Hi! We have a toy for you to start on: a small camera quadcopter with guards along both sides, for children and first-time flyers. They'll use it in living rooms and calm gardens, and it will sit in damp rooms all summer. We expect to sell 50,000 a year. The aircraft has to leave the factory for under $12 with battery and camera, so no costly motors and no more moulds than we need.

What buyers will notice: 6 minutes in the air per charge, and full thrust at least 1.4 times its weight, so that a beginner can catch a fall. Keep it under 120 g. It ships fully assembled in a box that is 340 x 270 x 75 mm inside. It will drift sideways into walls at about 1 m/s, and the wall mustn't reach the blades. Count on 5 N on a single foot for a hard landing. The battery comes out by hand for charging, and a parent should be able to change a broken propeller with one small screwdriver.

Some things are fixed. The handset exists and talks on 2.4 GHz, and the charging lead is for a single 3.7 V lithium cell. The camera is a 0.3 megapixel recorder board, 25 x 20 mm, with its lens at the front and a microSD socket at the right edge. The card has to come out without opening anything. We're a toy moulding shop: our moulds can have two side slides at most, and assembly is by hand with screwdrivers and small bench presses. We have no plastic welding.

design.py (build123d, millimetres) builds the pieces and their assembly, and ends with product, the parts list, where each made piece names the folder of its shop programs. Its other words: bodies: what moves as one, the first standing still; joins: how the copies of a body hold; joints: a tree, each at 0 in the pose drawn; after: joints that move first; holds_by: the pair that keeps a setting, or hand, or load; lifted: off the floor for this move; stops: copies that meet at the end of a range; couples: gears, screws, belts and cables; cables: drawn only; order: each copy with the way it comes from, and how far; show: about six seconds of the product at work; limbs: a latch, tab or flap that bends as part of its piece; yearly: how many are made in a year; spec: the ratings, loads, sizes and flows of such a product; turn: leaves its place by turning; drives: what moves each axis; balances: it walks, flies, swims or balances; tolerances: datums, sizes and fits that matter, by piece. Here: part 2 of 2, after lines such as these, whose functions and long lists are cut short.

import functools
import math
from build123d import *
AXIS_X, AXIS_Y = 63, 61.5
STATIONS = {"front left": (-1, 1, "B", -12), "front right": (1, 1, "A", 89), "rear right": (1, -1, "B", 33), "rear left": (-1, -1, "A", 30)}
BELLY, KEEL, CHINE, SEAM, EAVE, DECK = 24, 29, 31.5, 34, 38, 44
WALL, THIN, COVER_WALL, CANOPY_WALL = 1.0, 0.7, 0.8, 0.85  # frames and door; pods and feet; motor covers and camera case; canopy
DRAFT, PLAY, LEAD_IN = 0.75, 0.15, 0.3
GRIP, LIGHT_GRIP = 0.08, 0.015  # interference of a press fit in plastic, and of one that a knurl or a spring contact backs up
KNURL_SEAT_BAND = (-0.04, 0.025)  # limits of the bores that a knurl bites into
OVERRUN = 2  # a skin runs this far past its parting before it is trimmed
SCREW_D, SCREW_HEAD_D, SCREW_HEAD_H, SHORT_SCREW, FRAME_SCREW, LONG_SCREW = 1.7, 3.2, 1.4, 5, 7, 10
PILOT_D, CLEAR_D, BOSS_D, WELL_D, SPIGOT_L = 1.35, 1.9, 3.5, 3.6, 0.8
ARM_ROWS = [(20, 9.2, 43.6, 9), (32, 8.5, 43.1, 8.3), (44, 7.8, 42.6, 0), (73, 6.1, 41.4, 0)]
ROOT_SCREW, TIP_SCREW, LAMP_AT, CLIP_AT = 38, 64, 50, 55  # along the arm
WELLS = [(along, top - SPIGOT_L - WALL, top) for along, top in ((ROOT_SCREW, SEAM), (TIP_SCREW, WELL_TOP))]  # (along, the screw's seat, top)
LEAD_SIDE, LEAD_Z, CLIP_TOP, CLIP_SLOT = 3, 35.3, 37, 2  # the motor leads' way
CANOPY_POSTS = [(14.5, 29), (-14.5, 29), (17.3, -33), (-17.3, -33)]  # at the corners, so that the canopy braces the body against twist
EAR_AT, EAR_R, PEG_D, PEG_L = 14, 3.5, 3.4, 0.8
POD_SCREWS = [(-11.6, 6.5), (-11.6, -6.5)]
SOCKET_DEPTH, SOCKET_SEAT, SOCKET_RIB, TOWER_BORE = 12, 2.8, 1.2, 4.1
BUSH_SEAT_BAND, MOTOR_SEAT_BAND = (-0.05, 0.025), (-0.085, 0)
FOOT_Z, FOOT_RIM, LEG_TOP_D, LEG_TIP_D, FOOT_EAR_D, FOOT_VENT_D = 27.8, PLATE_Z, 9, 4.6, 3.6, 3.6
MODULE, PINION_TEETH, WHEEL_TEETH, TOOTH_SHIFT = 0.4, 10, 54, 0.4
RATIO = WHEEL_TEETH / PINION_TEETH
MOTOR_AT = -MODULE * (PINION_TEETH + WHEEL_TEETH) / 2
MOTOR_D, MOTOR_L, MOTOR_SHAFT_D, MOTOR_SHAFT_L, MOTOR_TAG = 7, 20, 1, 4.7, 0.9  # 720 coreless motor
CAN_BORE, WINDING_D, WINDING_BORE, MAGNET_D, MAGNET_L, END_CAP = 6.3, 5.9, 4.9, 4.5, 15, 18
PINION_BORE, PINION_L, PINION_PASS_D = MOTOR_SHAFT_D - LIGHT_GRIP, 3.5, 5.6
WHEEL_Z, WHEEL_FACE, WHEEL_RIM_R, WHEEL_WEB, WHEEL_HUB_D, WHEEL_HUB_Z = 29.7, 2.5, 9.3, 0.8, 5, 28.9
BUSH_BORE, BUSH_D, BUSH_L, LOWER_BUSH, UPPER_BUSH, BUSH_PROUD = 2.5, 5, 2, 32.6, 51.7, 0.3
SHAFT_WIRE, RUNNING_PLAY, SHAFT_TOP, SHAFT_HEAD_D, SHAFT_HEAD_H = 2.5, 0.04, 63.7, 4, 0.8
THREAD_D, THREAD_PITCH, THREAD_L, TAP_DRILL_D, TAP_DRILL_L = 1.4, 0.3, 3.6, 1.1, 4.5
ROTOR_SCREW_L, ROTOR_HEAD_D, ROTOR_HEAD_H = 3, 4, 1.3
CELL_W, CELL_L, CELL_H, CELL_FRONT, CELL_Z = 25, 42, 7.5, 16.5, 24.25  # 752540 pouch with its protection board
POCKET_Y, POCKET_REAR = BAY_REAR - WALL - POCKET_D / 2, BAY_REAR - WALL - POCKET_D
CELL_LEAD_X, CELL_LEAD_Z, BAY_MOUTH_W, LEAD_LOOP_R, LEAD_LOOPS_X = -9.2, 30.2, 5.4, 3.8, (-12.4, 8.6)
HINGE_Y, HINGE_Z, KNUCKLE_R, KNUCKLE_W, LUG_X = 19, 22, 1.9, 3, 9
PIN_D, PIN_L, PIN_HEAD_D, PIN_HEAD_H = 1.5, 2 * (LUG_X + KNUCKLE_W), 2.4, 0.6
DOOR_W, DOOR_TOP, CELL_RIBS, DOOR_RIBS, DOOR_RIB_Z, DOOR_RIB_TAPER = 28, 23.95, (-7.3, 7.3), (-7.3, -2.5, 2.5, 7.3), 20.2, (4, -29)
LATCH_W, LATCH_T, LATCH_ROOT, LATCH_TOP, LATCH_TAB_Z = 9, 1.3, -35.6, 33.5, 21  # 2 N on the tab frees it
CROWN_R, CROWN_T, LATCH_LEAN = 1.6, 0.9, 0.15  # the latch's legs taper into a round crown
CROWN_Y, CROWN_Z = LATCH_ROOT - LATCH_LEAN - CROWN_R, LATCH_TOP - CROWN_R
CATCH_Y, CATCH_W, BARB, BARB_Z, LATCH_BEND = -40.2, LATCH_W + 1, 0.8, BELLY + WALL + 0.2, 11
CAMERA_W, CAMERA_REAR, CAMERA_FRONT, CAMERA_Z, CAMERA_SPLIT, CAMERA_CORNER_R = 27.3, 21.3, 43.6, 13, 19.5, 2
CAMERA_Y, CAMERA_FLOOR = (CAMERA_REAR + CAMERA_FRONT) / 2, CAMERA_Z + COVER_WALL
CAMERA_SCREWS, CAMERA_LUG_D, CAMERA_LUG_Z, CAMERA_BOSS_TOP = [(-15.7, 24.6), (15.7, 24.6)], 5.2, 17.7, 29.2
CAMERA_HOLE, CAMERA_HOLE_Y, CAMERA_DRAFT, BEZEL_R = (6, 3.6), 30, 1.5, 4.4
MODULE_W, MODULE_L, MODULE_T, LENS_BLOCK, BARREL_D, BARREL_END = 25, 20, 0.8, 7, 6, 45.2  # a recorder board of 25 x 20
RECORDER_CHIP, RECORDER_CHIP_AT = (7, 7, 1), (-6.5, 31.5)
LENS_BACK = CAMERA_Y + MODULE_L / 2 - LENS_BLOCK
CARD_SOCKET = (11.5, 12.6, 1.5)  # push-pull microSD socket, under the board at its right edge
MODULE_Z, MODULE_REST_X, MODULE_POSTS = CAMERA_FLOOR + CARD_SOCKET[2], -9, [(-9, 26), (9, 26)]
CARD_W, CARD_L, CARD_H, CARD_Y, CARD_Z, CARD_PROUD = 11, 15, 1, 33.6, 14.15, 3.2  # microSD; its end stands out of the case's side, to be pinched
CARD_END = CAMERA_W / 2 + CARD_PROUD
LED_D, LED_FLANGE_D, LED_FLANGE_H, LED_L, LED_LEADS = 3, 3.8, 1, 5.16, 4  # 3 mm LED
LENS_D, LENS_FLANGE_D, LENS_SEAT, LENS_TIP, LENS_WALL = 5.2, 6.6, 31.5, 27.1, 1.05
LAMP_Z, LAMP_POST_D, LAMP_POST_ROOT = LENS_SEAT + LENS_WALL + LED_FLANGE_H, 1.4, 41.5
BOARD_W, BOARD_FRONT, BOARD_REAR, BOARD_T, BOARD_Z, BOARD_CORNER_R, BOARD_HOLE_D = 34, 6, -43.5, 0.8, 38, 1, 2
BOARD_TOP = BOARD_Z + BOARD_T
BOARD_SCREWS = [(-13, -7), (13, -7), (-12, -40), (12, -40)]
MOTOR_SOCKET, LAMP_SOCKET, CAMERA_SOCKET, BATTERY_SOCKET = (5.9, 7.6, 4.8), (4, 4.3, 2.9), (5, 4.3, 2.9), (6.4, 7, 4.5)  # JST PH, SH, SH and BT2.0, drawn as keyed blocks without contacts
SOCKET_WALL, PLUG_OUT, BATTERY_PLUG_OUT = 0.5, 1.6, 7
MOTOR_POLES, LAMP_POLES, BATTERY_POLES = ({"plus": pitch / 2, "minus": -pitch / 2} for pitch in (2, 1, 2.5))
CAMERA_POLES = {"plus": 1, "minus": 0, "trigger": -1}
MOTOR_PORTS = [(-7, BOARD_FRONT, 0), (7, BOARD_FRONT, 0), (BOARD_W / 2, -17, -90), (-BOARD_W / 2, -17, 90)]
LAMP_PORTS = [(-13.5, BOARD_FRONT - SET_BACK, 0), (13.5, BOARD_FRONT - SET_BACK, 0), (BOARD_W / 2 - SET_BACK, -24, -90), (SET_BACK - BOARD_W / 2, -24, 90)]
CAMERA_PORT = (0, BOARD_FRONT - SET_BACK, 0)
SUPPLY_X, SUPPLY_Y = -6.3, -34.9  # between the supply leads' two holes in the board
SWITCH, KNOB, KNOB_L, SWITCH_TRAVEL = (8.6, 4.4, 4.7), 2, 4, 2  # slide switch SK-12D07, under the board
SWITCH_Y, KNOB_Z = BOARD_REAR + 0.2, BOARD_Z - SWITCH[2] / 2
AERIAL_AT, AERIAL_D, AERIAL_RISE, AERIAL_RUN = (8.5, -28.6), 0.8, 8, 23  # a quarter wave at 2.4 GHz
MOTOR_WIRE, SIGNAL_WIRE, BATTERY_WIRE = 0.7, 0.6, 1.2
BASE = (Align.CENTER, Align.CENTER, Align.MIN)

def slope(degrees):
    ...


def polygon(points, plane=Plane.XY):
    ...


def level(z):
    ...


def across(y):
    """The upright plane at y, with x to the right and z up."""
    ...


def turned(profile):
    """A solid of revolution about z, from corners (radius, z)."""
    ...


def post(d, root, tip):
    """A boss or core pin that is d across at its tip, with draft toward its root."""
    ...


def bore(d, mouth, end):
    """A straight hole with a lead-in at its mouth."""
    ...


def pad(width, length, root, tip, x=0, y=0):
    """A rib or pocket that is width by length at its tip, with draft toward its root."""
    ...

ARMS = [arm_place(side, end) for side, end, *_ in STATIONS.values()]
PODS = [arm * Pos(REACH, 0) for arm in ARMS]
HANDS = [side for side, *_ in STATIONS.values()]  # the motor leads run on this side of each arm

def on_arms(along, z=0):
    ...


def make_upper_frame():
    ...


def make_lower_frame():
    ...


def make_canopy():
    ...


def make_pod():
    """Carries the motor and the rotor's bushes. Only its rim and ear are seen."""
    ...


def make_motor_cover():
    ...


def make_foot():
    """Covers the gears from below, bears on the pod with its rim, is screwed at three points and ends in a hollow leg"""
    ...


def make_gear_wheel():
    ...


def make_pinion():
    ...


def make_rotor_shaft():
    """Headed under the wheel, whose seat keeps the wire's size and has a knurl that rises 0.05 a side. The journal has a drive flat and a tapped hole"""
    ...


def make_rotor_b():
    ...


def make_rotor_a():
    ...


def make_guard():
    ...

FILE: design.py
def make_battery_door():
    """Hinged at the front, with a U-shaped spring latch at the rear"""
    under, front = DOOR_TOP - WALL, HINGE_Y - KNUCKLE_R - 0.9
    leg, root, rear, face = LATCH_T, LATCH_ROOT, LATCH_ROOT - LATCH_T + 0.05, CATCH_Y + PLAY
    with BuildPart() as door:
        with BuildSketch(level(under)):
            with Locations((0, rear)):
                RectangleRounded(DOOR_W, front - rear, 1.5, align=(Align.CENTER, Align.MIN))
        extrude(amount=WALL)
        # ribs inside for the cell to lie on, and outside to stiffen the door, which opens against the camera
        with Locations(*((x, CELL_FRONT - CELL_L / 2, DOOR_TOP) for x in CELL_RIBS)):
            Box(WALL, CELL_L - 6, CELL_Z - DOOR_TOP, align=BASE)
        for x in DOOR_RIBS:
            with BuildSketch(Plane.YZ.offset(x)):
                Polygon((front, under), (DOOR_RIB_TAPER[1], under), (DOOR_RIB_TAPER[0], DOOR_RIB_Z), (front, DOOR_RIB_Z), align=None)
            extrude(amount=WALL / 2, both=True)
        # knuckles
        for x in (LUG_X - PLAY - KNUCKLE_W, PLAY - LUG_X):
            with BuildSketch(Plane.YZ.offset(x)):
                with Locations((HINGE_Y, HINGE_Z)):
                    Circle(KNUCKLE_R)
                    Polygon((0, KNUCKLE_R), (-2 * KNUCKLE_W, KNUCKLE_R), (-2 * KNUCKLE_W, DOOR_RIB_Z - HINGE_Z), (0, -KNUCKLE_R), align=None)
                    Circle((PIN_D + 0.2) / 2, mode=Mode.SUBTRACT)
            extrude(amount=KNUCKLE_W)
        # the latch, with its barb and thumb tab, which stops on the door's rear edge
        with BuildSketch(Plane.YZ):
            with BuildLine():
                outside = CenterArc((CROWN_Y, CROWN_Z), CROWN_R, 0, 180)
                inside = CenterArc((CROWN_Y, CROWN_Z), CROWN_R - CROWN_T, 0, 180)
                Polyline(outside @ 1, (face + 0.75, BARB_Z + 3.2), (CATCH_Y - BARB, BARB_Z + 0.5), (CATCH_Y - BARB, BARB_Z), (face, BARB_Z), (face + 0.05, LATCH_TAB_Z),
                         (face + leg, LATCH_TAB_Z), (face + leg + 0.1, BARB_Z), inside @ 1)
                Polyline(inside @ 0, (rear, under), (root, under), outside @ 0)
            make_face()
        extrude(amount=LATCH_W / 2, both=True)
    return door.part


def make_hinge_pin():
    """Headed, and knurled under its head"""
    with BuildPart() as pin:
        Cylinder(PIN_D / 2, PIN_L, align=BASE)
        chamfer(pin.edges().sort_by(Axis.Z)[-1], LEAD_IN)
        with Locations((0, 0, -PIN_HEAD_H)):
            Cylinder(PIN_HEAD_D / 2, PIN_HEAD_H, align=BASE)
        chamfer(pin.edges().sort_by(Axis.Z)[0], LEAD_IN)
    return pin.part


def door_swing():
    """The angle at which the door's ribs meet the lower edge of the camera."""
    edge = Vector(CAMERA_REAR + (CAMERA_SPLIT - CAMERA_Z) * slope(CAMERA_DRAFT) - HINGE_Y, HINGE_Z - CAMERA_Z)
    return round(90 + math.degrees(math.atan2(edge.X, edge.Y) - math.asin((HINGE_Z - DOOR_RIB_Z) / edge.length)), 1)


def camera_skin(depth, way):
    """The case's lid (way 1) or tray (way -1) at depth under the skin."""
    end, sections = (BELLY if way > 0 else CAMERA_Z) - way * depth, []
    for z in (CAMERA_SPLIT - way * OVERRUN, end):
        lean = depth + way * (z - CAMERA_SPLIT) * slope(CAMERA_DRAFT)
        with BuildSketch() as outline:
            with Locations((0, CAMERA_Y)):
                RectangleRounded(CAMERA_W - 2 * lean, CAMERA_FRONT - CAMERA_REAR - 2 * lean, CAMERA_CORNER_R - lean)
        sections.append((Pos(0, 0, z) * outline.face()).outer_wire())
    return Solid.make_loft(sections, ruled=True)


def barrel_notch():
    return Solid.make_cylinder(BARREL_D / 2 + PLAY, 4 * WALL, Plane((0, CAMERA_FRONT - 2 * WALL, CAMERA_SPLIT), z_dir=(0, 1, 0)))


def bezel():
    """A ring round the lens, half on the lid and half on the tray, that shields it and stiffens the notched wall."""
    ring = turned([(0, CAMERA_FRONT - COVER_WALL / 2), (BEZEL_R, CAMERA_FRONT - COVER_WALL / 2), (BEZEL_R, BARREL_END - LEAD_IN), (BARREL_D / 2, BARREL_END), (0, BARREL_END)])
    return Pos(0, 0, CAMERA_SPLIT) * Rot(-90, 0, 0) * ring


def card_slot():
    return pad(2.5 * WALL, CARD_W + 1, CAMERA_Z - 1, CARD_Z + CARD_H + LEAD_IN, CAMERA_W / 2, CARD_Y)


def make_camera_lid():
    with BuildPart() as lid:
        add([camera_skin(0, 1), bezel()])
        split(bisect_by=level(CAMERA_SPLIT), keep=Keep.TOP)
        # two pillars outside the wall, with spigots for the tray's lugs
        with Locations(*CAMERA_SCREWS):
            add([post(CAMERA_LUG_D - 0.6, CAMERA_SPLIT, BELLY), post(BOSS_D - PLAY, CAMERA_SPLIT, CAMERA_SPLIT - SPIGOT_L)])
            add(bore(CLEAR_D, CAMERA_SPLIT - SPIGOT_L, BELLY), mode=Mode.SUBTRACT)
        add([camera_skin(COVER_WALL, 1), barrel_notch()], mode=Mode.SUBTRACT)
        with Locations(*MODULE_POSTS):  # they hold the recorder board down
            add(post(LAMP_POST_D, BELLY - COVER_WALL, MODULE_Z + MODULE_T))
        with BuildSketch(level(BELLY)):
            with Locations((0, CAMERA_HOLE_Y)):
                RectangleRounded(*CAMERA_HOLE, 1)
        extrude(amount=-COVER_WALL, mode=Mode.SUBTRACT)
    return lid.part


def make_camera_tray():
    with BuildPart() as tray:
        add([camera_skin(0, -1), bezel()])
        split(bisect_by=level(CAMERA_SPLIT), keep=Keep.BOTTOM)
        # two screw lugs outside the wall, which leave the inside to the recorder board
        with Locations(*CAMERA_SCREWS):
            add(post(CAMERA_LUG_D, CAMERA_SPLIT, CAMERA_LUG_Z))
            add([post(CLEAR_D, CAMERA_LUG_Z, CAMERA_SPLIT), bore(BOSS_D, CAMERA_SPLIT, CAMERA_SPLIT - SPIGOT_L)], mode=Mode.SUBTRACT)
        add([camera_skin(COVER_WALL, -1), barrel_notch(), card_slot()], mode=Mode.SUBTRACT)
        # the board lies on its card socket and on this rib
        add(pad(THIN, MODULE_L - 4, CAMERA_FLOOR, MODULE_Z, MODULE_REST_X, CAMERA_Y))
    return tray.part


def make_lens():
    """A clear cap that the lamp is glued into"""
    top = LENS_SEAT + LENS_WALL
    with BuildPart() as lens:
        add(turned([(0, LENS_TIP), (LENS_D / 2, LENS_TIP), (LENS_D / 2, LENS_SEAT), (LENS_FLANGE_D / 2, LENS_SEAT), (LENS_FLANGE_D / 2, top), (0, top)]))
        fillet(lens.edges().sort_by(Axis.Z)[0], 1.8)
        add(bore(LED_D + 0.1, top, LENS_TIP + LENS_WALL), mode=Mode.SUBTRACT)
        fillet(lens.edges().filter_by(GeomType.CIRCLE).filter_by_position(Axis.Z, LENS_TIP + LENS_WALL - 0.01, LENS_TIP + LENS_WALL + 0.01), 0.75)
    return lens.part


def make_main_board():
    with BuildPart() as board:
        with BuildSketch():
            with Locations((0, (BOARD_FRONT + BOARD_REAR) / 2)):
                RectangleRounded(BOARD_W, BOARD_FRONT - BOARD_REAR, BOARD_CORNER_R)
            with Locations(*BOARD_SCREWS):
                Circle(BOARD_HOLE_D / 2, mode=Mode.SUBTRACT)
        extrude(amount=BOARD_T)
    return board.part


# Bought parts, to their outside sizes; only the motor is drawn inside


def cross_recess(span, top, depth):
    return [Rot(0, 0, angle) * Solid.extrude(polygon([(-span / 2, top), (-span / 6, top - depth), (span / 6, top - depth), (span / 2, top)], across(-span / 10)),
                                             (0, span / 5, 0)) for angle in (0, 90)]


def make_tapping_screw(length):
    r, head = SCREW_D / 2, SCREW_HEAD_D / 2
    with BuildPart() as screw:
        add(turned([(0, -length), (0.15, -length), (r, 0.8 * SCREW_D - length), (r, 0), (head, 0), (head, 0.8), (1.1, SCREW_HEAD_H), (0, SCREW_HEAD_H)]))
        add(cross_recess(1.8, SCREW_HEAD_H, 0.8), mode=Mode.SUBTRACT)
    return screw.part


def make_rotor_screw():
    r, flange = THREAD_D / 2, ROTOR_HEAD_D / 2
    with BuildPart() as screw:
        add(turned([(0, -ROTOR_SCREW_L), (r - 0.15, -ROTOR_SCREW_L), (r, 0.15 - ROTOR_SCREW_L), (r, 0), (flange, 0), (flange, 0.4), (1.5, 0.4), (1.5, ROTOR_HEAD_H),
                    (0, ROTOR_HEAD_H)]))
        fillet(screw.edges().sort_by(Axis.Z)[-1], 0.5)
        add(cross_recess(1.9, ROTOR_HEAD_H, 0.8), mode=Mode.SUBTRACT)
    return screw.part


def make_bush():
    """A catalogue bush of sintered bronze, sized and filled with oil by its maker"""
    with BuildPart() as bush:
        Cylinder(BUSH_D / 2, BUSH_L, align=BASE)
        chamfer(bush.edges().filter_by(GeomType.CIRCLE), LEAD_IN / 1.5)
        Cylinder(BUSH_BORE / 2, BUSH_L, align=BASE, mode=Mode.SUBTRACT)
    return bush.part


def make_motor():
    """The can, on its front face, with the fixed magnet inside and two solder tags on its end cap."""
    with BuildPart() as can:
        Cylinder(MOTOR_D / 2, MOTOR_L, align=BASE)
        chamfer(can.edges().filter_by(GeomType.CIRCLE), LEAD_IN)
        with Locations((0, 0, 1)):
            Cylinder(CAN_BORE / 2, END_CAP - 1, align=BASE, mode=Mode.SUBTRACT)
        Cylinder(MAGNET_D / 2, MAGNET_L, align=BASE)
        Cylinder(MOTOR_SHAFT_D / 2 + 0.02, END_CAP, align=BASE, mode=Mode.SUBTRACT)
        with Locations((-0.6, 1.4, MOTOR_L), (-0.6, -1.4, MOTOR_L)):
            Box(0.8, 0.8, MOTOR_TAG, align=BASE)
    return can.part


def make_motor_shaft():
    """The shaft with its commutator and cup winding. The knurl that holds the pinion rises 0.05 a side and is drawn plain"""
    r, disc = MOTOR_SHAFT_D / 2, MAGNET_L + 0.1
    with BuildPart() as shaft:
        add(turned([(0, -MOTOR_SHAFT_L), (r, -MOTOR_SHAFT_L), (r, disc), (WINDING_BORE / 2, disc), (WINDING_BORE / 2, 2), (WINDING_D / 2, 2), (WINDING_D / 2, disc + 1),
                    (2 * r, disc + 1), (2 * r, END_CAP - 0.05), (0, END_CAP - 0.05)]))
    return shaft.part


def make_lamp():
    with BuildPart() as lamp:
        Cylinder(LED_D / 2, LED_L, align=BASE)
        fillet(lamp.edges().sort_by(Axis.Z)[-1], LED_D / 2 - 0.05)
        Cylinder(LED_FLANGE_D / 2, LED_FLANGE_H, align=BASE)
        with Locations((1.25, 0, -LED_LEADS), (-1.25, 0, -LED_LEADS)):
            Box(0.5, 0.5, LED_LEADS, align=BASE)
    return lamp.part


def make_battery():
    with BuildPart() as cell:
        Box(CELL_W, CELL_L, CELL_H, align=BASE)
        fillet(cell.edges().filter_by(Axis.Y), 1.5)
    return cell.part


def plug_body(size):
    """A plug's nose with its key; the mouth is at y = 0 and faces +y."""
    width, depth, height = size
    with BuildPart() as nose:
        with Locations((0, 0, SOCKET_WALL)):
            Box(width - 2 * SOCKET_WALL, 0.6 * depth, height - 2 * SOCKET_WALL, align=(Align.CENTER, Align.MAX, Align.MIN))
            Box(width / 5, 0.4 * depth, height - SOCKET_WALL, align=(Align.CENTER, Align.MAX, Align.MIN))
    return nose.part


def make_socket(size):
    with BuildPart() as socket:
        Box(*size, align=(Align.CENTER, Align.MAX, Align.MIN))
        add(plug_body((size[0] - 2 * LIGHT_GRIP, *size[1:])), mode=Mode.SUBTRACT)
    return socket.part


def make_plug(size, out=PLUG_OUT):
    width, _, height = size
    with BuildPart() as plug:
        add(plug_body(size))
        with Locations((0, 0, SOCKET_WALL)):
            Box(width, out, height - 2 * SOCKET_WALL, align=(Align.CENTER, Align.MIN, Align.MIN))
    return plug.part


def switch_slider(stretch):
    with BuildPart() as slider:
        with Locations((0, 0, (SWITCH[2] - KNOB) / 2)):
            with Locations((0, -WALL)):
                Box(2 * KNOB + stretch, KNOB, KNOB, align=(Align.CENTER, Align.MAX, Align.MIN))
            with Locations((0, -WALL)):
                Box(KNOB + stretch, KNOB_L + WALL, KNOB, align=(Align.CENTER, Align.MIN, Align.MIN))
    return slider.part


def make_switch():
    with BuildPart() as switch:
        Box(*SWITCH, align=(Align.CENTER, Align.MAX, Align.MIN))
        add(switch_slider(SWITCH_TRAVEL), mode=Mode.SUBTRACT)
    return switch.part


def make_switch_knob():
    return switch_slider(0)


def make_aerial():
    with BuildPart() as aerial:
        with BuildLine(Plane.YZ):
            FilletPolyline((0, 0), (0, AERIAL_RISE), (AERIAL_RUN, AERIAL_RISE), radius=3)
        with BuildSketch():
            Circle(AERIAL_D / 2)
        sweep()
    return aerial.part


def make_camera_module():
    """Recorder board with its chip, card socket and lens. It looks along +z from the middle of the lens block's back, and +y is down."""
    back, top = LENS_BACK - CAMERA_Y, CAMERA_SPLIT - MODULE_Z - MODULE_T
    with BuildPart() as module:
        with BuildSketch(Plane.XZ.offset(-top)):
            with Locations((0, -back)):
                RectangleRounded(MODULE_W, MODULE_L, 1)
        extrude(amount=-MODULE_T)
        with Locations((RECORDER_CHIP_AT[0], top, RECORDER_CHIP_AT[1] - LENS_BACK)):
            Box(RECORDER_CHIP[0], RECORDER_CHIP[2], RECORDER_CHIP[1], align=(Align.CENTER, Align.MAX, Align.CENTER))
        with Locations((0, top, 0)):
            Box(LENS_BLOCK, BELLY - COVER_WALL - MODULE_Z - MODULE_T, LENS_BLOCK, align=(Align.CENTER, Align.MAX, Align.MIN))
        Cylinder(BARREL_D / 2, BARREL_END - LENS_BACK, align=BASE)
        with Locations((0, 0, BARREL_END - LENS_BACK + BARREL_D / 3)):
            Sphere(BARREL_D / 2, mode=Mode.SUBTRACT)
        with Locations((MODULE_W / 2, top + MODULE_T, CARD_Y - LENS_BACK)):
            Box(CARD_SOCKET[0], CARD_SOCKET[2], CARD_SOCKET[1], align=(Align.MAX, Align.MIN, Align.CENTER))
        with Locations((CARD_END, CAMERA_SPLIT - CARD_Z, CARD_Y - LENS_BACK)):
            Box(CARD_L, CARD_H, CARD_W, align=(Align.MAX, Align.MAX, Align.CENTER), mode=Mode.SUBTRACT)
    return module.part


def make_memory_card():
    with BuildPart() as card:
        Box(CARD_L, CARD_W, CARD_H, align=BASE)
    return card.part


UPWARD = Rot(180, 0, 0)  # a screw that is driven from below
ROTORS = {name: Pos(side * AXIS_X, end * AXIS_Y) * Rot(0, 0, angle) for name, (side, end, _, angle) in STATIONS.items()}
MOTORS = [pod * Pos(MOTOR_AT, 0, SEAM) for pod in PODS]
MOTORS_FOR = {hand: [place for place, (_, _, rotor, _) in zip(MOTORS, STATIONS.values()) if rotor == hand] for hand in "AB"}


def port(x, y, angle):
    return Pos(x, y, BOARD_TOP) * Rot(0, 0, angle)


BATTERY_PLACE = Pos(0, POCKET_Y, DOOR_TOP) * Rot(0, 0, -90)
SWITCH_PLACE = Pos(0, SWITCH_Y, BOARD_Z) * Rot(180, 0, 0)

if __name__ == "__main__":
    pod, cover, foot, guard, lens = make_pod(), make_motor_cover(), make_foot(), make_guard(), make_lens()
    wheel, pinion, bush, shaft, rotor_a, rotor_b = make_gear_wheel(), make_pinion(), make_bush(), make_rotor_shaft(), make_rotor_a(), make_rotor_b()
    motor, motor_shaft, lamp = make_motor(), make_motor_shaft(), make_lamp()
    reverse_motor, reverse_motor_shaft = make_motor(), make_motor_shaft()
    short_screw, frame_screw, long_screw = (make_tapping_screw(length) for length in (SHORT_SCREW, FRAME_SCREW, LONG_SCREW))
    rotor_screw = make_rotor_screw()
    motor_socket, motor_plug, lamp_socket, lamp_plug = make_socket(MOTOR_SOCKET), make_plug(MOTOR_SOCKET), make_socket(LAMP_SOCKET), make_plug(LAMP_SOCKET)
    assembly = Compound(children=[
        Location() * make_lower_frame(),  # Lower frame-1
        Location() * make_upper_frame(),  # Upper frame-1
        Location() * make_canopy(),  # Canopy-1
        Location() * make_battery_door(),  # Battery door-1
        Pos(PIN_L / 2, HINGE_Y, HINGE_Z) * Rot(0, -90, 0) * make_hinge_pin(),  # Hinge pin-1
        *[place * pod for place in PODS],  # Pod
        *[place * cover for place in PODS],  # Motor cover
        *[place * foot for place in PODS],  # Foot
        *[place * Pos(0, 0, z) * bush for z in (LOWER_BUSH, UPPER_BUSH) for place in PODS],  # Bush
        *[place * motor for place in MOTORS_FOR["B"]],  # Motor
        *[place * motor_shaft for place in MOTORS_FOR["B"]],  # Motor shaft
        *[place * reverse_motor for place in MOTORS_FOR["A"]],  # Reverse motor
        *[place * reverse_motor_shaft for place in MOTORS_FOR["A"]],  # Reverse motor shaft
        *[place * Pos(0, 0, -MOTOR_SHAFT_L) * Rot(0, 0, 180 / PINION_TEETH) * pinion for place in MOTORS],  # Pinion
        *[place * wheel for place in PODS],  # Gear wheel
        *[place * shaft for place in ROTORS.values()],  # Rotor shaft
        *[ROTORS[name] * rotor_a for name in ("front right", "rear left")],  # Rotor A
        *[ROTORS[name] * rotor_b for name in ("front left", "rear right")],  # Rotor B
        *[place * Pos(0, 0, SHAFT_TOP) * rotor_screw for place in ROTORS.values()],  # Rotor screw
        *[Rot(0, 0, angle) * guard for angle in (0, 180)],  # Guard
        *[place * lens for place in on_arms(LAMP_AT)],  # Lens
        *[place * Rot(180, 0, 90) * lamp for place in on_arms(LAMP_AT, LAMP_Z)],  # Lamp
        Pos(0, 0, BOARD_Z) * make_main_board(),  # Main board-1
        *[port(*at) * motor_socket for at in MOTOR_PORTS],  # Motor socket
        *[port(*at) * motor_plug for at in MOTOR_PORTS],  # Motor plug
        *[port(*at) * lamp_socket for at in LAMP_PORTS],  # Lamp socket
        *[port(*at) * lamp_plug for at in LAMP_PORTS],  # Lamp plug
        port(*CAMERA_PORT) * make_socket(CAMERA_SOCKET),  # Camera socket-1
        port(*CAMERA_PORT) * make_plug(CAMERA_SOCKET),  # Camera plug-1
        BATTERY_PLACE * make_socket(BATTERY_SOCKET),  # Battery socket-1
        BATTERY_PLACE * make_plug(BATTERY_SOCKET, BATTERY_PLUG_OUT),  # Battery plug-1
        SWITCH_PLACE * make_switch(),  # Power switch-1
        SWITCH_PLACE * Pos(-SWITCH_TRAVEL / 2, 0) * make_switch_knob(),  # Switch knob-1
        Pos(*AERIAL_AT, BOARD_TOP) * make_aerial(),  # Aerial-1
        Pos(0, CELL_FRONT - CELL_L / 2, CELL_Z) * make_battery(),  # Battery-1
        Location() * make_camera_lid(),  # Camera lid-1
        Location() * make_camera_tray(),  # Camera tray-1
        Pos(0, LENS_BACK, CAMERA_SPLIT) * Rot(-90, 0, 0) * make_camera_module(),  # Camera module-1
        Pos(CARD_END - CARD_L / 2, CARD_Y, CARD_Z) * make_memory_card(),  # Memory card-1
        *[place * UPWARD * frame_screw for along, seat, _ in WELLS for place in on_arms(along, seat)],  # Frame screw
        *[Pos(x, y, DECK - WALL) * UPWARD * short_screw for x, y in CANOPY_POSTS],  # Canopy screw
        *[Pos(x, y, BOARD_TOP) * short_screw for x, y in BOARD_SCREWS],  # Board screw
        *[place * Pos(EAR_AT, 0, FOOT_Z) * UPWARD * long_screw for place in PODS],  # Guard screw
        *[place * Pos(x, y, FOOT_Z) * UPWARD * long_screw for x, y in POD_SCREWS for place in PODS],  # Pod screw
        *[Pos(x, y, CAMERA_LUG_Z) * UPWARD * long_screw for x, y in CAMERA_SCREWS],  # Camera screw
    ])


def way_point(place, spot, way):
    """A cable's point and heading, given in that place's own coordinates."""
    at = (place * Pos(*spot)).position
    heading = ((place * Pos(*(Vector(*spot) + Vector(*way)))).position - at).normalized()
    return ["frame", [round(v, 2) for v in at], [round(v, 3) for v in heading]]


def cable(d, colour, points):
    return {"d": d, "finish": f"{colour} plastic", "through": points}


def plug_point(place, size, offset, out=PLUG_OUT):
    return way_point(place, (offset, out, size[2] / 2), (0, -1, 0))


def motor_lead(k, tag, pole):
    """From the motor's tag on that side (-1 or 1), down inside the cover, through the tongue and along the arm to that pole of its plug."""
    arm, pod, hand, inward = ARMS[k], PODS[k], HANDS[k], (-1, 0, 0)
    side, shaft, top, bend = hand * LEAD_SIDE + tag * 0.45, MOTOR_AT - MOTOR_D / 2 - 1.35, SEAM + MOTOR_L + MOTOR_TAG / 2, 3.3 * MOTOR_WIRE
    front = MOTOR_PORTS[k][2] == 0
    under_ridge = [] if front else [way_point(arm, (ARM_ROWS[1][0], hand + tag * 0.45, EAVE + 1.9), (-1, -hand * 0.1, 0.25))]
    return [way_point(pod, (MOTOR_AT - 1, tag * 1.4, top), inward), way_point(pod, (shaft + bend, tag * 1.25, top), (-1, -tag * 0.15, 0)),
            way_point(pod, (shaft, tag * 0.8, top - bend), (0, 0, -1)), way_point(pod, (shaft, hand * 0.9 + tag * 0.4, LEAD_Z + bend), (0, 0, -1)),
            way_point(pod, (shaft - bend, hand * 1.5 + tag * 0.4, LEAD_Z), (-1, hand * 0.35, 0)), way_point(arm, (TIP_SCREW, hand * 2.6 + tag * 0.38, LEAD_Z), (-1, hand * 0.1, 0)),
            way_point(arm, (CLIP_AT, side, LEAD_Z), inward), way_point(arm, (LAMP_AT - 2, side, LEAD_Z), inward),
            way_point(arm, (ROOT_SCREW, side, LEAD_Z + (1 if front else 2.2) + tag * 0.6), (-1, 0, 0.2) if front else (-1, -hand * 0.2, 0.4)), *under_ridge,
            plug_point(port(*MOTOR_PORTS[k]), MOTOR_SOCKET, MOTOR_POLES[pole])]


def lamp_lead(k, pole):
    """From the lamp's anode (plus) or cathode, past the root screw, to that pole of its plug."""
    arm, hand, top, leg = ARMS[k], HANDS[k], LAMP_Z + LED_LEADS - 0.4, -1 if pole == "plus" else 1
    return [way_point(arm, (LAMP_AT - 0.25, leg * 1.25, top), (-1, 0, 0)), way_point(arm, (ROOT_SCREW, -hand * LEAD_SIDE + leg * 0.4, top + 0.9), (-1, 0, 0.2)),
            plug_point(port(*LAMP_PORTS[k]), LAMP_SOCKET, LAMP_POLES[pole])]


def camera_lead(pole):
    """From the module, up through the belly and over the battery bay to that pole of its plug."""
    x, top, bend = CAMERA_POLES[pole], BOARD_TOP + CAMERA_SOCKET[2] / 2, 6
    return [way_point(Pos(x, CAMERA_HOLE_Y), (0, 0, MODULE_Z + MODULE_T), (0, 0, 1)), way_point(Pos(x, CAMERA_HOLE_Y), (0, 0, top - bend), (0, 0, 1)),
            way_point(Pos(x, CAMERA_HOLE_Y), (0, -bend, top), (0, -1, 0)), plug_point(port(*CAMERA_PORT), CAMERA_SOCKET, x)]


def lead_loop(x, y, z, way):
    """A half turn of a battery lead in the pocket, that bulges that way (-1 or 1) from x: its top, its side and its bottom at z."""
    return [way_point(Pos(x, y, z + LEAD_LOOP_R), (way * LEAD_LOOP_R * out, 0, LEAD_LOOP_R * up), (way * up, 0, -out)) for out, up in ((0, 1), (1, 0), (0, -1))]


def battery_lead(pole):
    """The cell's own lead, 35 long: from its rear face, over the mated pair and back into the plug."""
    offset, rear = BATTERY_POLES[pole], CELL_FRONT - CELL_L
    plug = plug_point(BATTERY_PLACE, BATTERY_SOCKET, offset, BATTERY_PLUG_OUT)
    _, y, z = plug[1]
    return [way_point(Pos(), (CELL_LEAD_X - offset, rear, CELL_LEAD_Z), (0, -1, 0)), way_point(Pos(), (CELL_LEAD_X + rear - POCKET_Y, y, CELL_LEAD_Z), (1, 0, 0)),
            *lead_loop(LEAD_LOOPS_X[1], y, z, 1), plug]


def supply_lead(pole):
    """From the board to the battery's socket, in a loop that lets the socket be drawn out, 12 clear of the belly, to be mated."""
    offset = BATTERY_POLES[pole]
    socket = way_point(BATTERY_PLACE, (offset, -BATTERY_SOCKET[1], BATTERY_SOCKET[2] / 2), (0, 1, 0))
    _, y, z = socket[1]
    return [way_point(Pos(), (SUPPLY_X, SUPPLY_Y - offset, BOARD_Z), (0, 0, -1)), *lead_loop(LEAD_LOOPS_X[0], y, z, -1), socket]


def copies(name, first, last=None):
    return [f"{name}-{n}" for n in range(first, (last or first) + 1)]


def heading(place, way=(0, 1, 0)):
    return way_point(place, (0, 0, 0), way)[2]


def put(names, way, travel):
    return {"put": [names] if isinstance(names, str) else names, "from": list(way), "travel": travel}


UP, DOWN = (0, 0, 1), (0, 0, -1)
NUMBERS = dict(zip(STATIONS, (1, 2, 3, 4)))
ROTOR_COPIES = {"front left": "Rotor B-1", "front right": "Rotor A-1", "rear right": "Rotor B-2", "rear left": "Rotor A-2"}
TURNS = {name: 1 if rotor == "A" else -1 for name, (_, _, rotor, _) in STATIONS.items()}
# The motors stand shaft down and the gears reverse them: one that turns clockwise, seen from its shaft, turns rotor B clockwise, seen from above.
MOTOR_NAME, REVERSE_MOTOR_NAME = (f"coreless DC motor 720 {turn}, 7 x 20 mm, 3.7 V 1.5 A, 38000 rpm under load, knurled shaft end"
                                  for turn in ("CW (red lead plus, blue minus)", "CCW (white lead plus, black minus)"))
MOTOR_COPIES = {1: ["Motor-1", "Motor shaft-1"], 2: ["Reverse motor-1", "Reverse motor shaft-1"], 3: ["Motor-2", "Motor shaft-2"], 4: ["Reverse motor-2", "Reverse motor shaft-2"]}
MOTOR_LEADS = {"B": [(-1, "plus", "red"), (1, "minus", "blue")], "A": [(1, "plus", "white"), (-1, "minus", "black")]}  # by rotor: (tag, pole, colour)
LEAD_COLOURS = {"plus": "red", "minus": "black", "trigger": "yellow"}
SWITCH_NAME = "slide switch SK-12D07, right angle, 0.3 A at 50 V DC, with detent"
SHORT, MEDIUM, LONG = ({"bought": f"TAPPING {SCREW_D}x{length}", "finish": "zinc steel"} for length in (SHORT_SCREW, FRAME_SCREW, LONG_SCREW))


def moulded(folder, material, finish="black plastic"):
    return {"folder": folder, "material": material, "finish": finish}


def connector(name, grams, finish="white plastic"):
    return {"bought": name, "material": "PA6", "finish": finish, "grams": grams}

def drive_steps(n):
    """One pod with its drive, built aside."""
    return [{"group": f"shaft {n}", "steps": [{"put": [f"Rotor shaft-{n}"]}, put(f"Gear wheel-{n}", UP, 40)]},
            {"group": f"motor {n}", "steps": [{"put": MOTOR_COPIES[n]}, put(f"Pinion-{n}", DOWN, 10)]},
            {"group": f"pod {n}", "steps": [{"put": [f"Pod-{n}"]}, put(f"Bush-{n}", DOWN, 10), put(f"Bush-{n + 4}", UP, 10), put(f"@motor {n}", UP, 30),
                                            put(f"@shaft {n}", DOWN, 40), put(f"Motor cover-{n}", UP, 35), put(f"Foot-{n}", DOWN, 15),
                                            put([f"Pod screw-{n}", f"Pod screw-{n + 4}"], DOWN, 45)]}]


product = {
    "name": "Toy camera quadcopter with side guards",
    "yearly": 50000,
    "balances": True,
    "pieces": {
        "Lower frame": moulded("lower_frame", "PP"),
        "Upper frame": moulded("upper_frame", "PP"),
        "Canopy": moulded("canopy", "PP"),
        "Battery door": moulded("battery_door", "ABS"),
        "Pod": moulded("pod", "PA6"),
        "Motor cover": moulded("motor_cover", "PP"),
        "Foot": moulded("foot", "PP"),
        "Guard": moulded("guard", "PP"),
        "Rotor A": moulded("rotor_a", "PP"),
        "Rotor B": moulded("rotor_b", "PP"),
        "Gear wheel": moulded("gear_wheel", "PA6", "white plastic"),
        "Pinion": moulded("pinion", "acetal (POM)", "white plastic"),
        "Lens": moulded("lens", "PC", "clear"),
        "Camera lid": moulded("camera_lid", "PP"),
        "Camera tray": moulded("camera_tray", "PP"),
        "Rotor shaft": {"folder": "rotor_shaft", "material": "steel C45", "finish": "nickel",
                        "threads": [{"male": False, "d": THREAD_D, "pitch": THREAD_PITCH, "from": [0, 0, SHAFT_TOP], "to": [0, 0, SHAFT_TOP - THREAD_L]}]},
        "Hinge pin": {"folder": "hinge_pin", "material": "stainless steel 304", "finish": "stainless steel"},
        "Main board": {"folder": "main_board", "material": "FR4", "finish": "red paint"},  # the red is its solder mask
        "Motor": {"bought": MOTOR_NAME, "material": "steel", "finish": "nickel", "grams": 2.6},
        "Motor shaft": {"bought": MOTOR_NAME, "material": "steel", "finish": "copper", "grams": 0.7},
        "Reverse motor": {"bought": REVERSE_MOTOR_NAME, "material": "steel", "finish": "nickel", "grams": 2.6},
        "Reverse motor shaft": {"bought": REVERSE_MOTOR_NAME, "material": "steel", "finish": "copper", "grams": 0.7},
        "Bush": {"bought": f"oil-impregnated sintered bronze bush {BUSH_BORE} x {BUSH_D} x {BUSH_L}", "material": "sintered bronze", "finish": "bronze", "grams": 0.19},
        "Battery": {"bought": "lithium polymer cell 752540, 3.7 V 500 mAh 20 C, with protection board, thermistor and 35 mm lead", "finish": "aluminium", "grams": 14},
        "Battery socket": connector("BT2.0 battery socket, 2 poles, 9 A, keyed, for wires", 0.25),
        "Battery plug": connector("BT2.0 battery plug, 2 poles, 9 A, keyed", 0.2),
        "Motor socket": connector("JST PH header S2B-PH-K, 2 poles, 2 A", 0.12),
        "Motor plug": connector("JST PH plug PHR-2, 2 poles, 2 A, keyed", 0.08),
        "Lamp socket": connector("JST SH header SM02B-SRSS, 2 poles, 1 A", 0.04),
        "Lamp plug": connector("JST SH plug SHR-02, 2 poles, 1 A, keyed", 0.02),
        "Camera socket": connector("JST SH header SM03B-SRSS, 3 poles, 1 A", 0.05),
        "Camera plug": connector("JST SH plug SHR-03, 3 poles, 1 A, keyed", 0.03),
        "Power switch": {"bought": SWITCH_NAME, "material": "steel", "finish": "nickel", "grams": 0.4},
        "Switch knob": {"bought": SWITCH_NAME, "material": "PA6", "finish": "black plastic", "grams": 0.04},
        "Aerial": {"bought": "insulated wire aerial, 31 mm, 2.4 GHz", "material": "copper", "finish": "white plastic", "grams": 0.05},
        "Lamp": {"bought": "LED 3", "finish": "clear", "grams": 0.1},
        "Camera module": {"bought": "camera module 0.3 megapixel with lens, on a microSD recorder board 25 x 20 with push-pull socket, 3.7 V 0.4 W", "finish": "black plastic",
                          "grams": 2.8},
        "Memory card": {"bought": "microSD card 1 GB", "finish": "black plastic", "grams": 0.25},
        "Rotor screw": {"bought": f"flanged pan head machine screw M{THREAD_D}x{ROTOR_SCREW_L}, cross recess, with nylon locking patch", "material": "steel", "finish": "nickel", "grams": 0.1,
                        "threads": [{"male": True, "d": THREAD_D, "pitch": THREAD_PITCH, "from": [0, 0, 0], "to": [0, 0, -ROTOR_SCREW_L]}]},
        "Frame screw": MEDIUM, "Canopy screw": SHORT, "Board screw": SHORT, "Guard screw": LONG, "Pod screw": LONG, "Camera screw": LONG,
    },
    "bodies": {
        "frame": ["Lower frame-1"],
        **{f"{name} rotor": [ROTOR_COPIES[name], f"Rotor shaft-{n}", f"Gear wheel-{n}", f"Rotor screw-{n}"] for name, n in NUMBERS.items()},
        **{f"{name} motor": [MOTOR_COPIES[n][1], f"Pinion-{n}"] for name, n in NUMBERS.items()},
        "door": ["Battery door-1"],
        "knob": ["Switch knob-1"],
    },
    "joins": [
        *(join for n in NUMBERS.values() for join in (
            [f"Bush-{n}", f"Pod-{n}", "press"], [f"Bush-{n + 4}", f"Pod-{n}", "press"], [MOTOR_COPIES[n][0], f"Pod-{n}", "press"],
            [f"Pinion-{n}", MOTOR_COPIES[n][1], "press"], [f"Gear wheel-{n}", f"Rotor shaft-{n}", "press"], [f"Pod-{n}", "Lower frame-1", "press"],
            [f"Lens-{n}", "Lower frame-1", "press"], [f"Lamp-{n}", f"Lens-{n}", "glue"],
            [f"Motor socket-{n}", "Main board-1", "solder"], [f"Motor plug-{n}", f"Motor socket-{n}", "press"],
            [f"Lamp socket-{n}", "Main board-1", "solder"], [f"Lamp plug-{n}", f"Lamp socket-{n}", "press"])),
        *([part, "Main board-1", "solder"] for part in ("Camera socket-1", "Power switch-1", "Aerial-1")),
        ["Camera plug-1", "Camera socket-1", "press"], ["Battery plug-1", "Battery socket-1", "press"],
        ["Memory card-1", "Camera module-1", "press"], ["Hinge pin-1", "Lower frame-1", "press"],
    ],
    "joints": [
        *({"name": f"{name} rotor", "type": "hinge", "on": "frame", "moves": f"{name} rotor", "at": [*PODS[n - 1].position][:2] + [UPPER_BUSH], "axis": UP}
          for name, n in NUMBERS.items()),
        *({"name": f"{name} motor", "type": "hinge", "on": "frame", "moves": f"{name} motor", "at": [*MOTORS[n - 1].position], "axis": UP} for name, n in NUMBERS.items()),
        {"name": "door", "type": "hinge", "on": "frame", "moves": "door", "at": [0, HINGE_Y, HINGE_Z], "axis": [1, 0, 0], "range": [0, door_swing()],
         "after": {"latch": LATCH_BEND}, "lifted": True, "holds_by": ["Battery door-1", "Lower frame-1"]},
        {"name": "power", "type": "slide", "on": "frame", "moves": "knob", "at": [0, SWITCH_Y, KNOB_Z], "axis": [1, 0, 0], "range": [0, SWITCH_TRAVEL],
         "holds_by": ["Switch knob-1", "Power switch-1"]},
    ],
    "limbs": [{"name": "latch", "of": "Battery door-1", "box": [[-LATCH_W, CATCH_Y - 2, LATCH_TAB_Z - 1], [LATCH_W, CROWN_Y - LEAD_IN, CROWN_Z - PLAY]],
               "at": [0, CROWN_Y - CROWN_R + CROWN_T / 2, CROWN_Z], "axis": [1, 0, 0], "range": [0, LATCH_BEND]}],
    "stops": [{"joint": "door", "at": door_swing(), "between": ["Battery door-1", "Camera tray-1"]},
              *({"joint": "power", "at": end, "between": ["Switch knob-1", "Power switch-1"]} for end in (0, SWITCH_TRAVEL))],
    "couples": [{"follows": f"{name} motor", "drive": f"{name} rotor", "ratio": -RATIO, "between": [f"Pinion-{n}", f"Gear wheel-{n}"]} for name, n in NUMBERS.items()],
    # Each motor gives 0.82 mN m at 1.5 A; through the gears that is 4 mN m at 7000 rpm.
    "drives": [{"joint": f"{name} rotor", "by": MOTOR_COPIES[n], "rated": 0.0025, "peak": 0.004, "speed": 42000, "brake": False} for name, n in NUMBERS.items()],
    # Rails: VBAT, 3.7 V from the cell (10 A) through the BT2.0 plug (9 A), two 24 AWG leads to J10 and the 8 A fuse F1 to the main transistor Q6 (15 A);
    # VSW behind it, 4 A in hover, 6.2 A at full throttle and 7.4 A with all four motors at their limit; VON from VBAT through the power switch; +3V0 from it by the regulator U1, 40 mA.
    # Motors 1 to 4: plus on VSW, minus through the low-side transistors Q1 to Q4 and the shunts R16 to R19, 1.5 A each, two 28 AWG leads to J1 to J4 (2 A).
    # A blocked motor would draw 3.6 A: the controller reads each shunt in every pulse, holds that motor to 1.8 A, and stops all four if this lasts 0.2 s.
    # There are no brakes or encoders. The gyro U3 and the receiver U4 are on the board.
    # Lamps 1 to 4: anode on VSW through a resistor each, cathodes switched together by Q5, two leads to J5 to J8. Camera: VSW, ground and a trigger, three leads to J9.
    # The power switch is the stop: it carries only those 40 mA, and through Q7 it turns off Q6, which lies in the cell's positive line and cuts all four motors without the controller.
    "cables": [
        *(cable(MOTOR_WIRE, colour, motor_lead(k, tag, pole)) for k, (_, _, rotor, _) in enumerate(STATIONS.values()) for tag, pole, colour in MOTOR_LEADS[rotor]),
        *(cable(SIGNAL_WIRE, LEAD_COLOURS[pole], lamp_lead(n - 1, pole)) for n in NUMBERS.values() for pole in LAMP_POLES),
        *(cable(SIGNAL_WIRE, LEAD_COLOURS[pole], camera_lead(pole)) for pole in CAMERA_POLES),
        *(cable(BATTERY_WIRE, LEAD_COLOURS[pole], lead(pole)) for lead in (battery_lead, supply_lead) for pole in BATTERY_POLES),
    ],
    "order": [
        *(step for n in NUMBERS.values() for step in drive_steps(n)),
        {"group": "board", "steps": [{"put": ["Main board-1"]}, put([*copies("Motor socket", 1, 4), *copies("Lamp socket", 1, 4), "Camera socket-1", "Aerial-1"], UP, 15),
                                     put(["Power switch-1", "Switch knob-1"], DOWN, 15)]},
        *({"group": f"lamp {n}", "steps": [{"put": [f"Lens-{n}"]}, put(f"Lamp-{n}", UP, 10)]} for n in NUMBERS.values()),
        {"group": "supply", "steps": [{"put": ["Battery socket-1"]}, put("Battery plug-1", heading(BATTERY_PLACE), 8)]},
        {"group": "camera", "steps": [{"put": ["Camera tray-1"]}, put("Camera module-1", UP, 15), put("Camera lid-1", UP, 15), put("Memory card-1", (1, 0, 0), 20)]},
        {"group": "top", "steps": [{"put": ["Upper frame-1"]}, put("Canopy-1", UP, 20), put(copies("Canopy screw", 1, 4), DOWN, 20)]},
        {"put": ["Lower frame-1"]},
        *(put(f"@lamp {n}", UP, 15) for n in NUMBERS.values()),
        put("@board", UP, 20),
        put(copies("Board screw", 1, 4), UP, 15),
        put("@camera", DOWN, 20),
        put(copies("Camera screw", 1, 2), DOWN, 25),
        *(put(f"@pod {n}", UP, 45) for n in NUMBERS.values()),
        *(put(f"Motor plug-{n}", heading(port(*MOTOR_PORTS[n - 1])), 6) for n in NUMBERS.values()),
        *(put(f"Lamp plug-{n}", heading(port(*LAMP_PORTS[n - 1])), 4) for n in NUMBERS.values()),
        put("Camera plug-1", heading(port(*CAMERA_PORT)), 4),
        put("@top", UP, 35),
        put(copies("Frame screw", 1, 8), DOWN, 15),
        *(put(f"Guard-{n}", UP, 35) for n in (1, 2)),
        put(copies("Guard screw", 1, 4), DOWN, 45),
        put(list(ROTOR_COPIES.values()), UP, 15),
        put(copies("Rotor screw", 1, 4), UP, 10),
        # The socket hangs on the board's leads and is passed down through the hatch when the board goes in; it is mated outside and tucked in, leads first, before the cell
        put("@supply", DOWN, 20),
        put("Battery-1", DOWN, 20),
        {**put("Battery door-1", DOWN, 25), "turn": {"at": [0, HINGE_Y, HINGE_Z], "axis": [1, 0, 0], "angle": 45}},
        put("Hinge pin-1", (1, 0, 0), 30),
    ],
    "show": [
        {"move": {"power": SWITCH_TRAVEL}, "seconds": 0.5},
        {"light": True, "seconds": 0.5},
        {"move": {f"{name} rotor": turn * 720 for name, turn in TURNS.items()}, "seconds": 2},
        {"move": {f"{name} rotor": turn * 3600 for name, turn in TURNS.items()}, "seconds": 3, "steady": True},
    ],
    "tolerances": {"Pod": {"features": [
        *({"at": [0, 0, z + BUSH_L / 2], "d": BUSH_D - GRIP, "size": BUSH_SEAT_BAND} for z in (LOWER_BUSH, UPPER_BUSH)),
        {"at": [MOTOR_AT, 0, SEAM + SOCKET_SEAT / 2], "d": MOTOR_D - GRIP, "size": MOTOR_SEAT_BAND}]},
        "Gear wheel": {"features": [{"at": [0, 0, WHEEL_Z + WHEEL_FACE / 2], "d": SHAFT_WIRE - LIGHT_GRIP, "size": KNURL_SEAT_BAND}]},
        "Pinion": {"features": [{"at": [0, 0, PINION_L / 2], "d": PINION_BORE, "size": KNURL_SEAT_BAND}]},
        "Lower frame": {"features": [{"at": [way * (LUG_X + KNUCKLE_W / 2), HINGE_Y, HINGE_Z], "d": PIN_D - LIGHT_GRIP, "size": KNURL_SEAT_BAND} for way in (-1, 1)]}},
    "spec": {"size": [302, 236, 65], "grams": 92, "volts": 3.7, "watts": 14, "run_hours": 0.1,
             # full thrust on each rotor, a hard landing on one foot, and the push that seats a plug on the board
             "loads": [*({"on": rotor, "newtons": 0.45, "way": UP} for rotor in ROTOR_COPIES.values()), {"on": "Foot-1", "newtons": 5, "way": UP},
                       {"on": "Motor socket-1", "newtons": 10, "way": [0, -1, 0]}]},
}
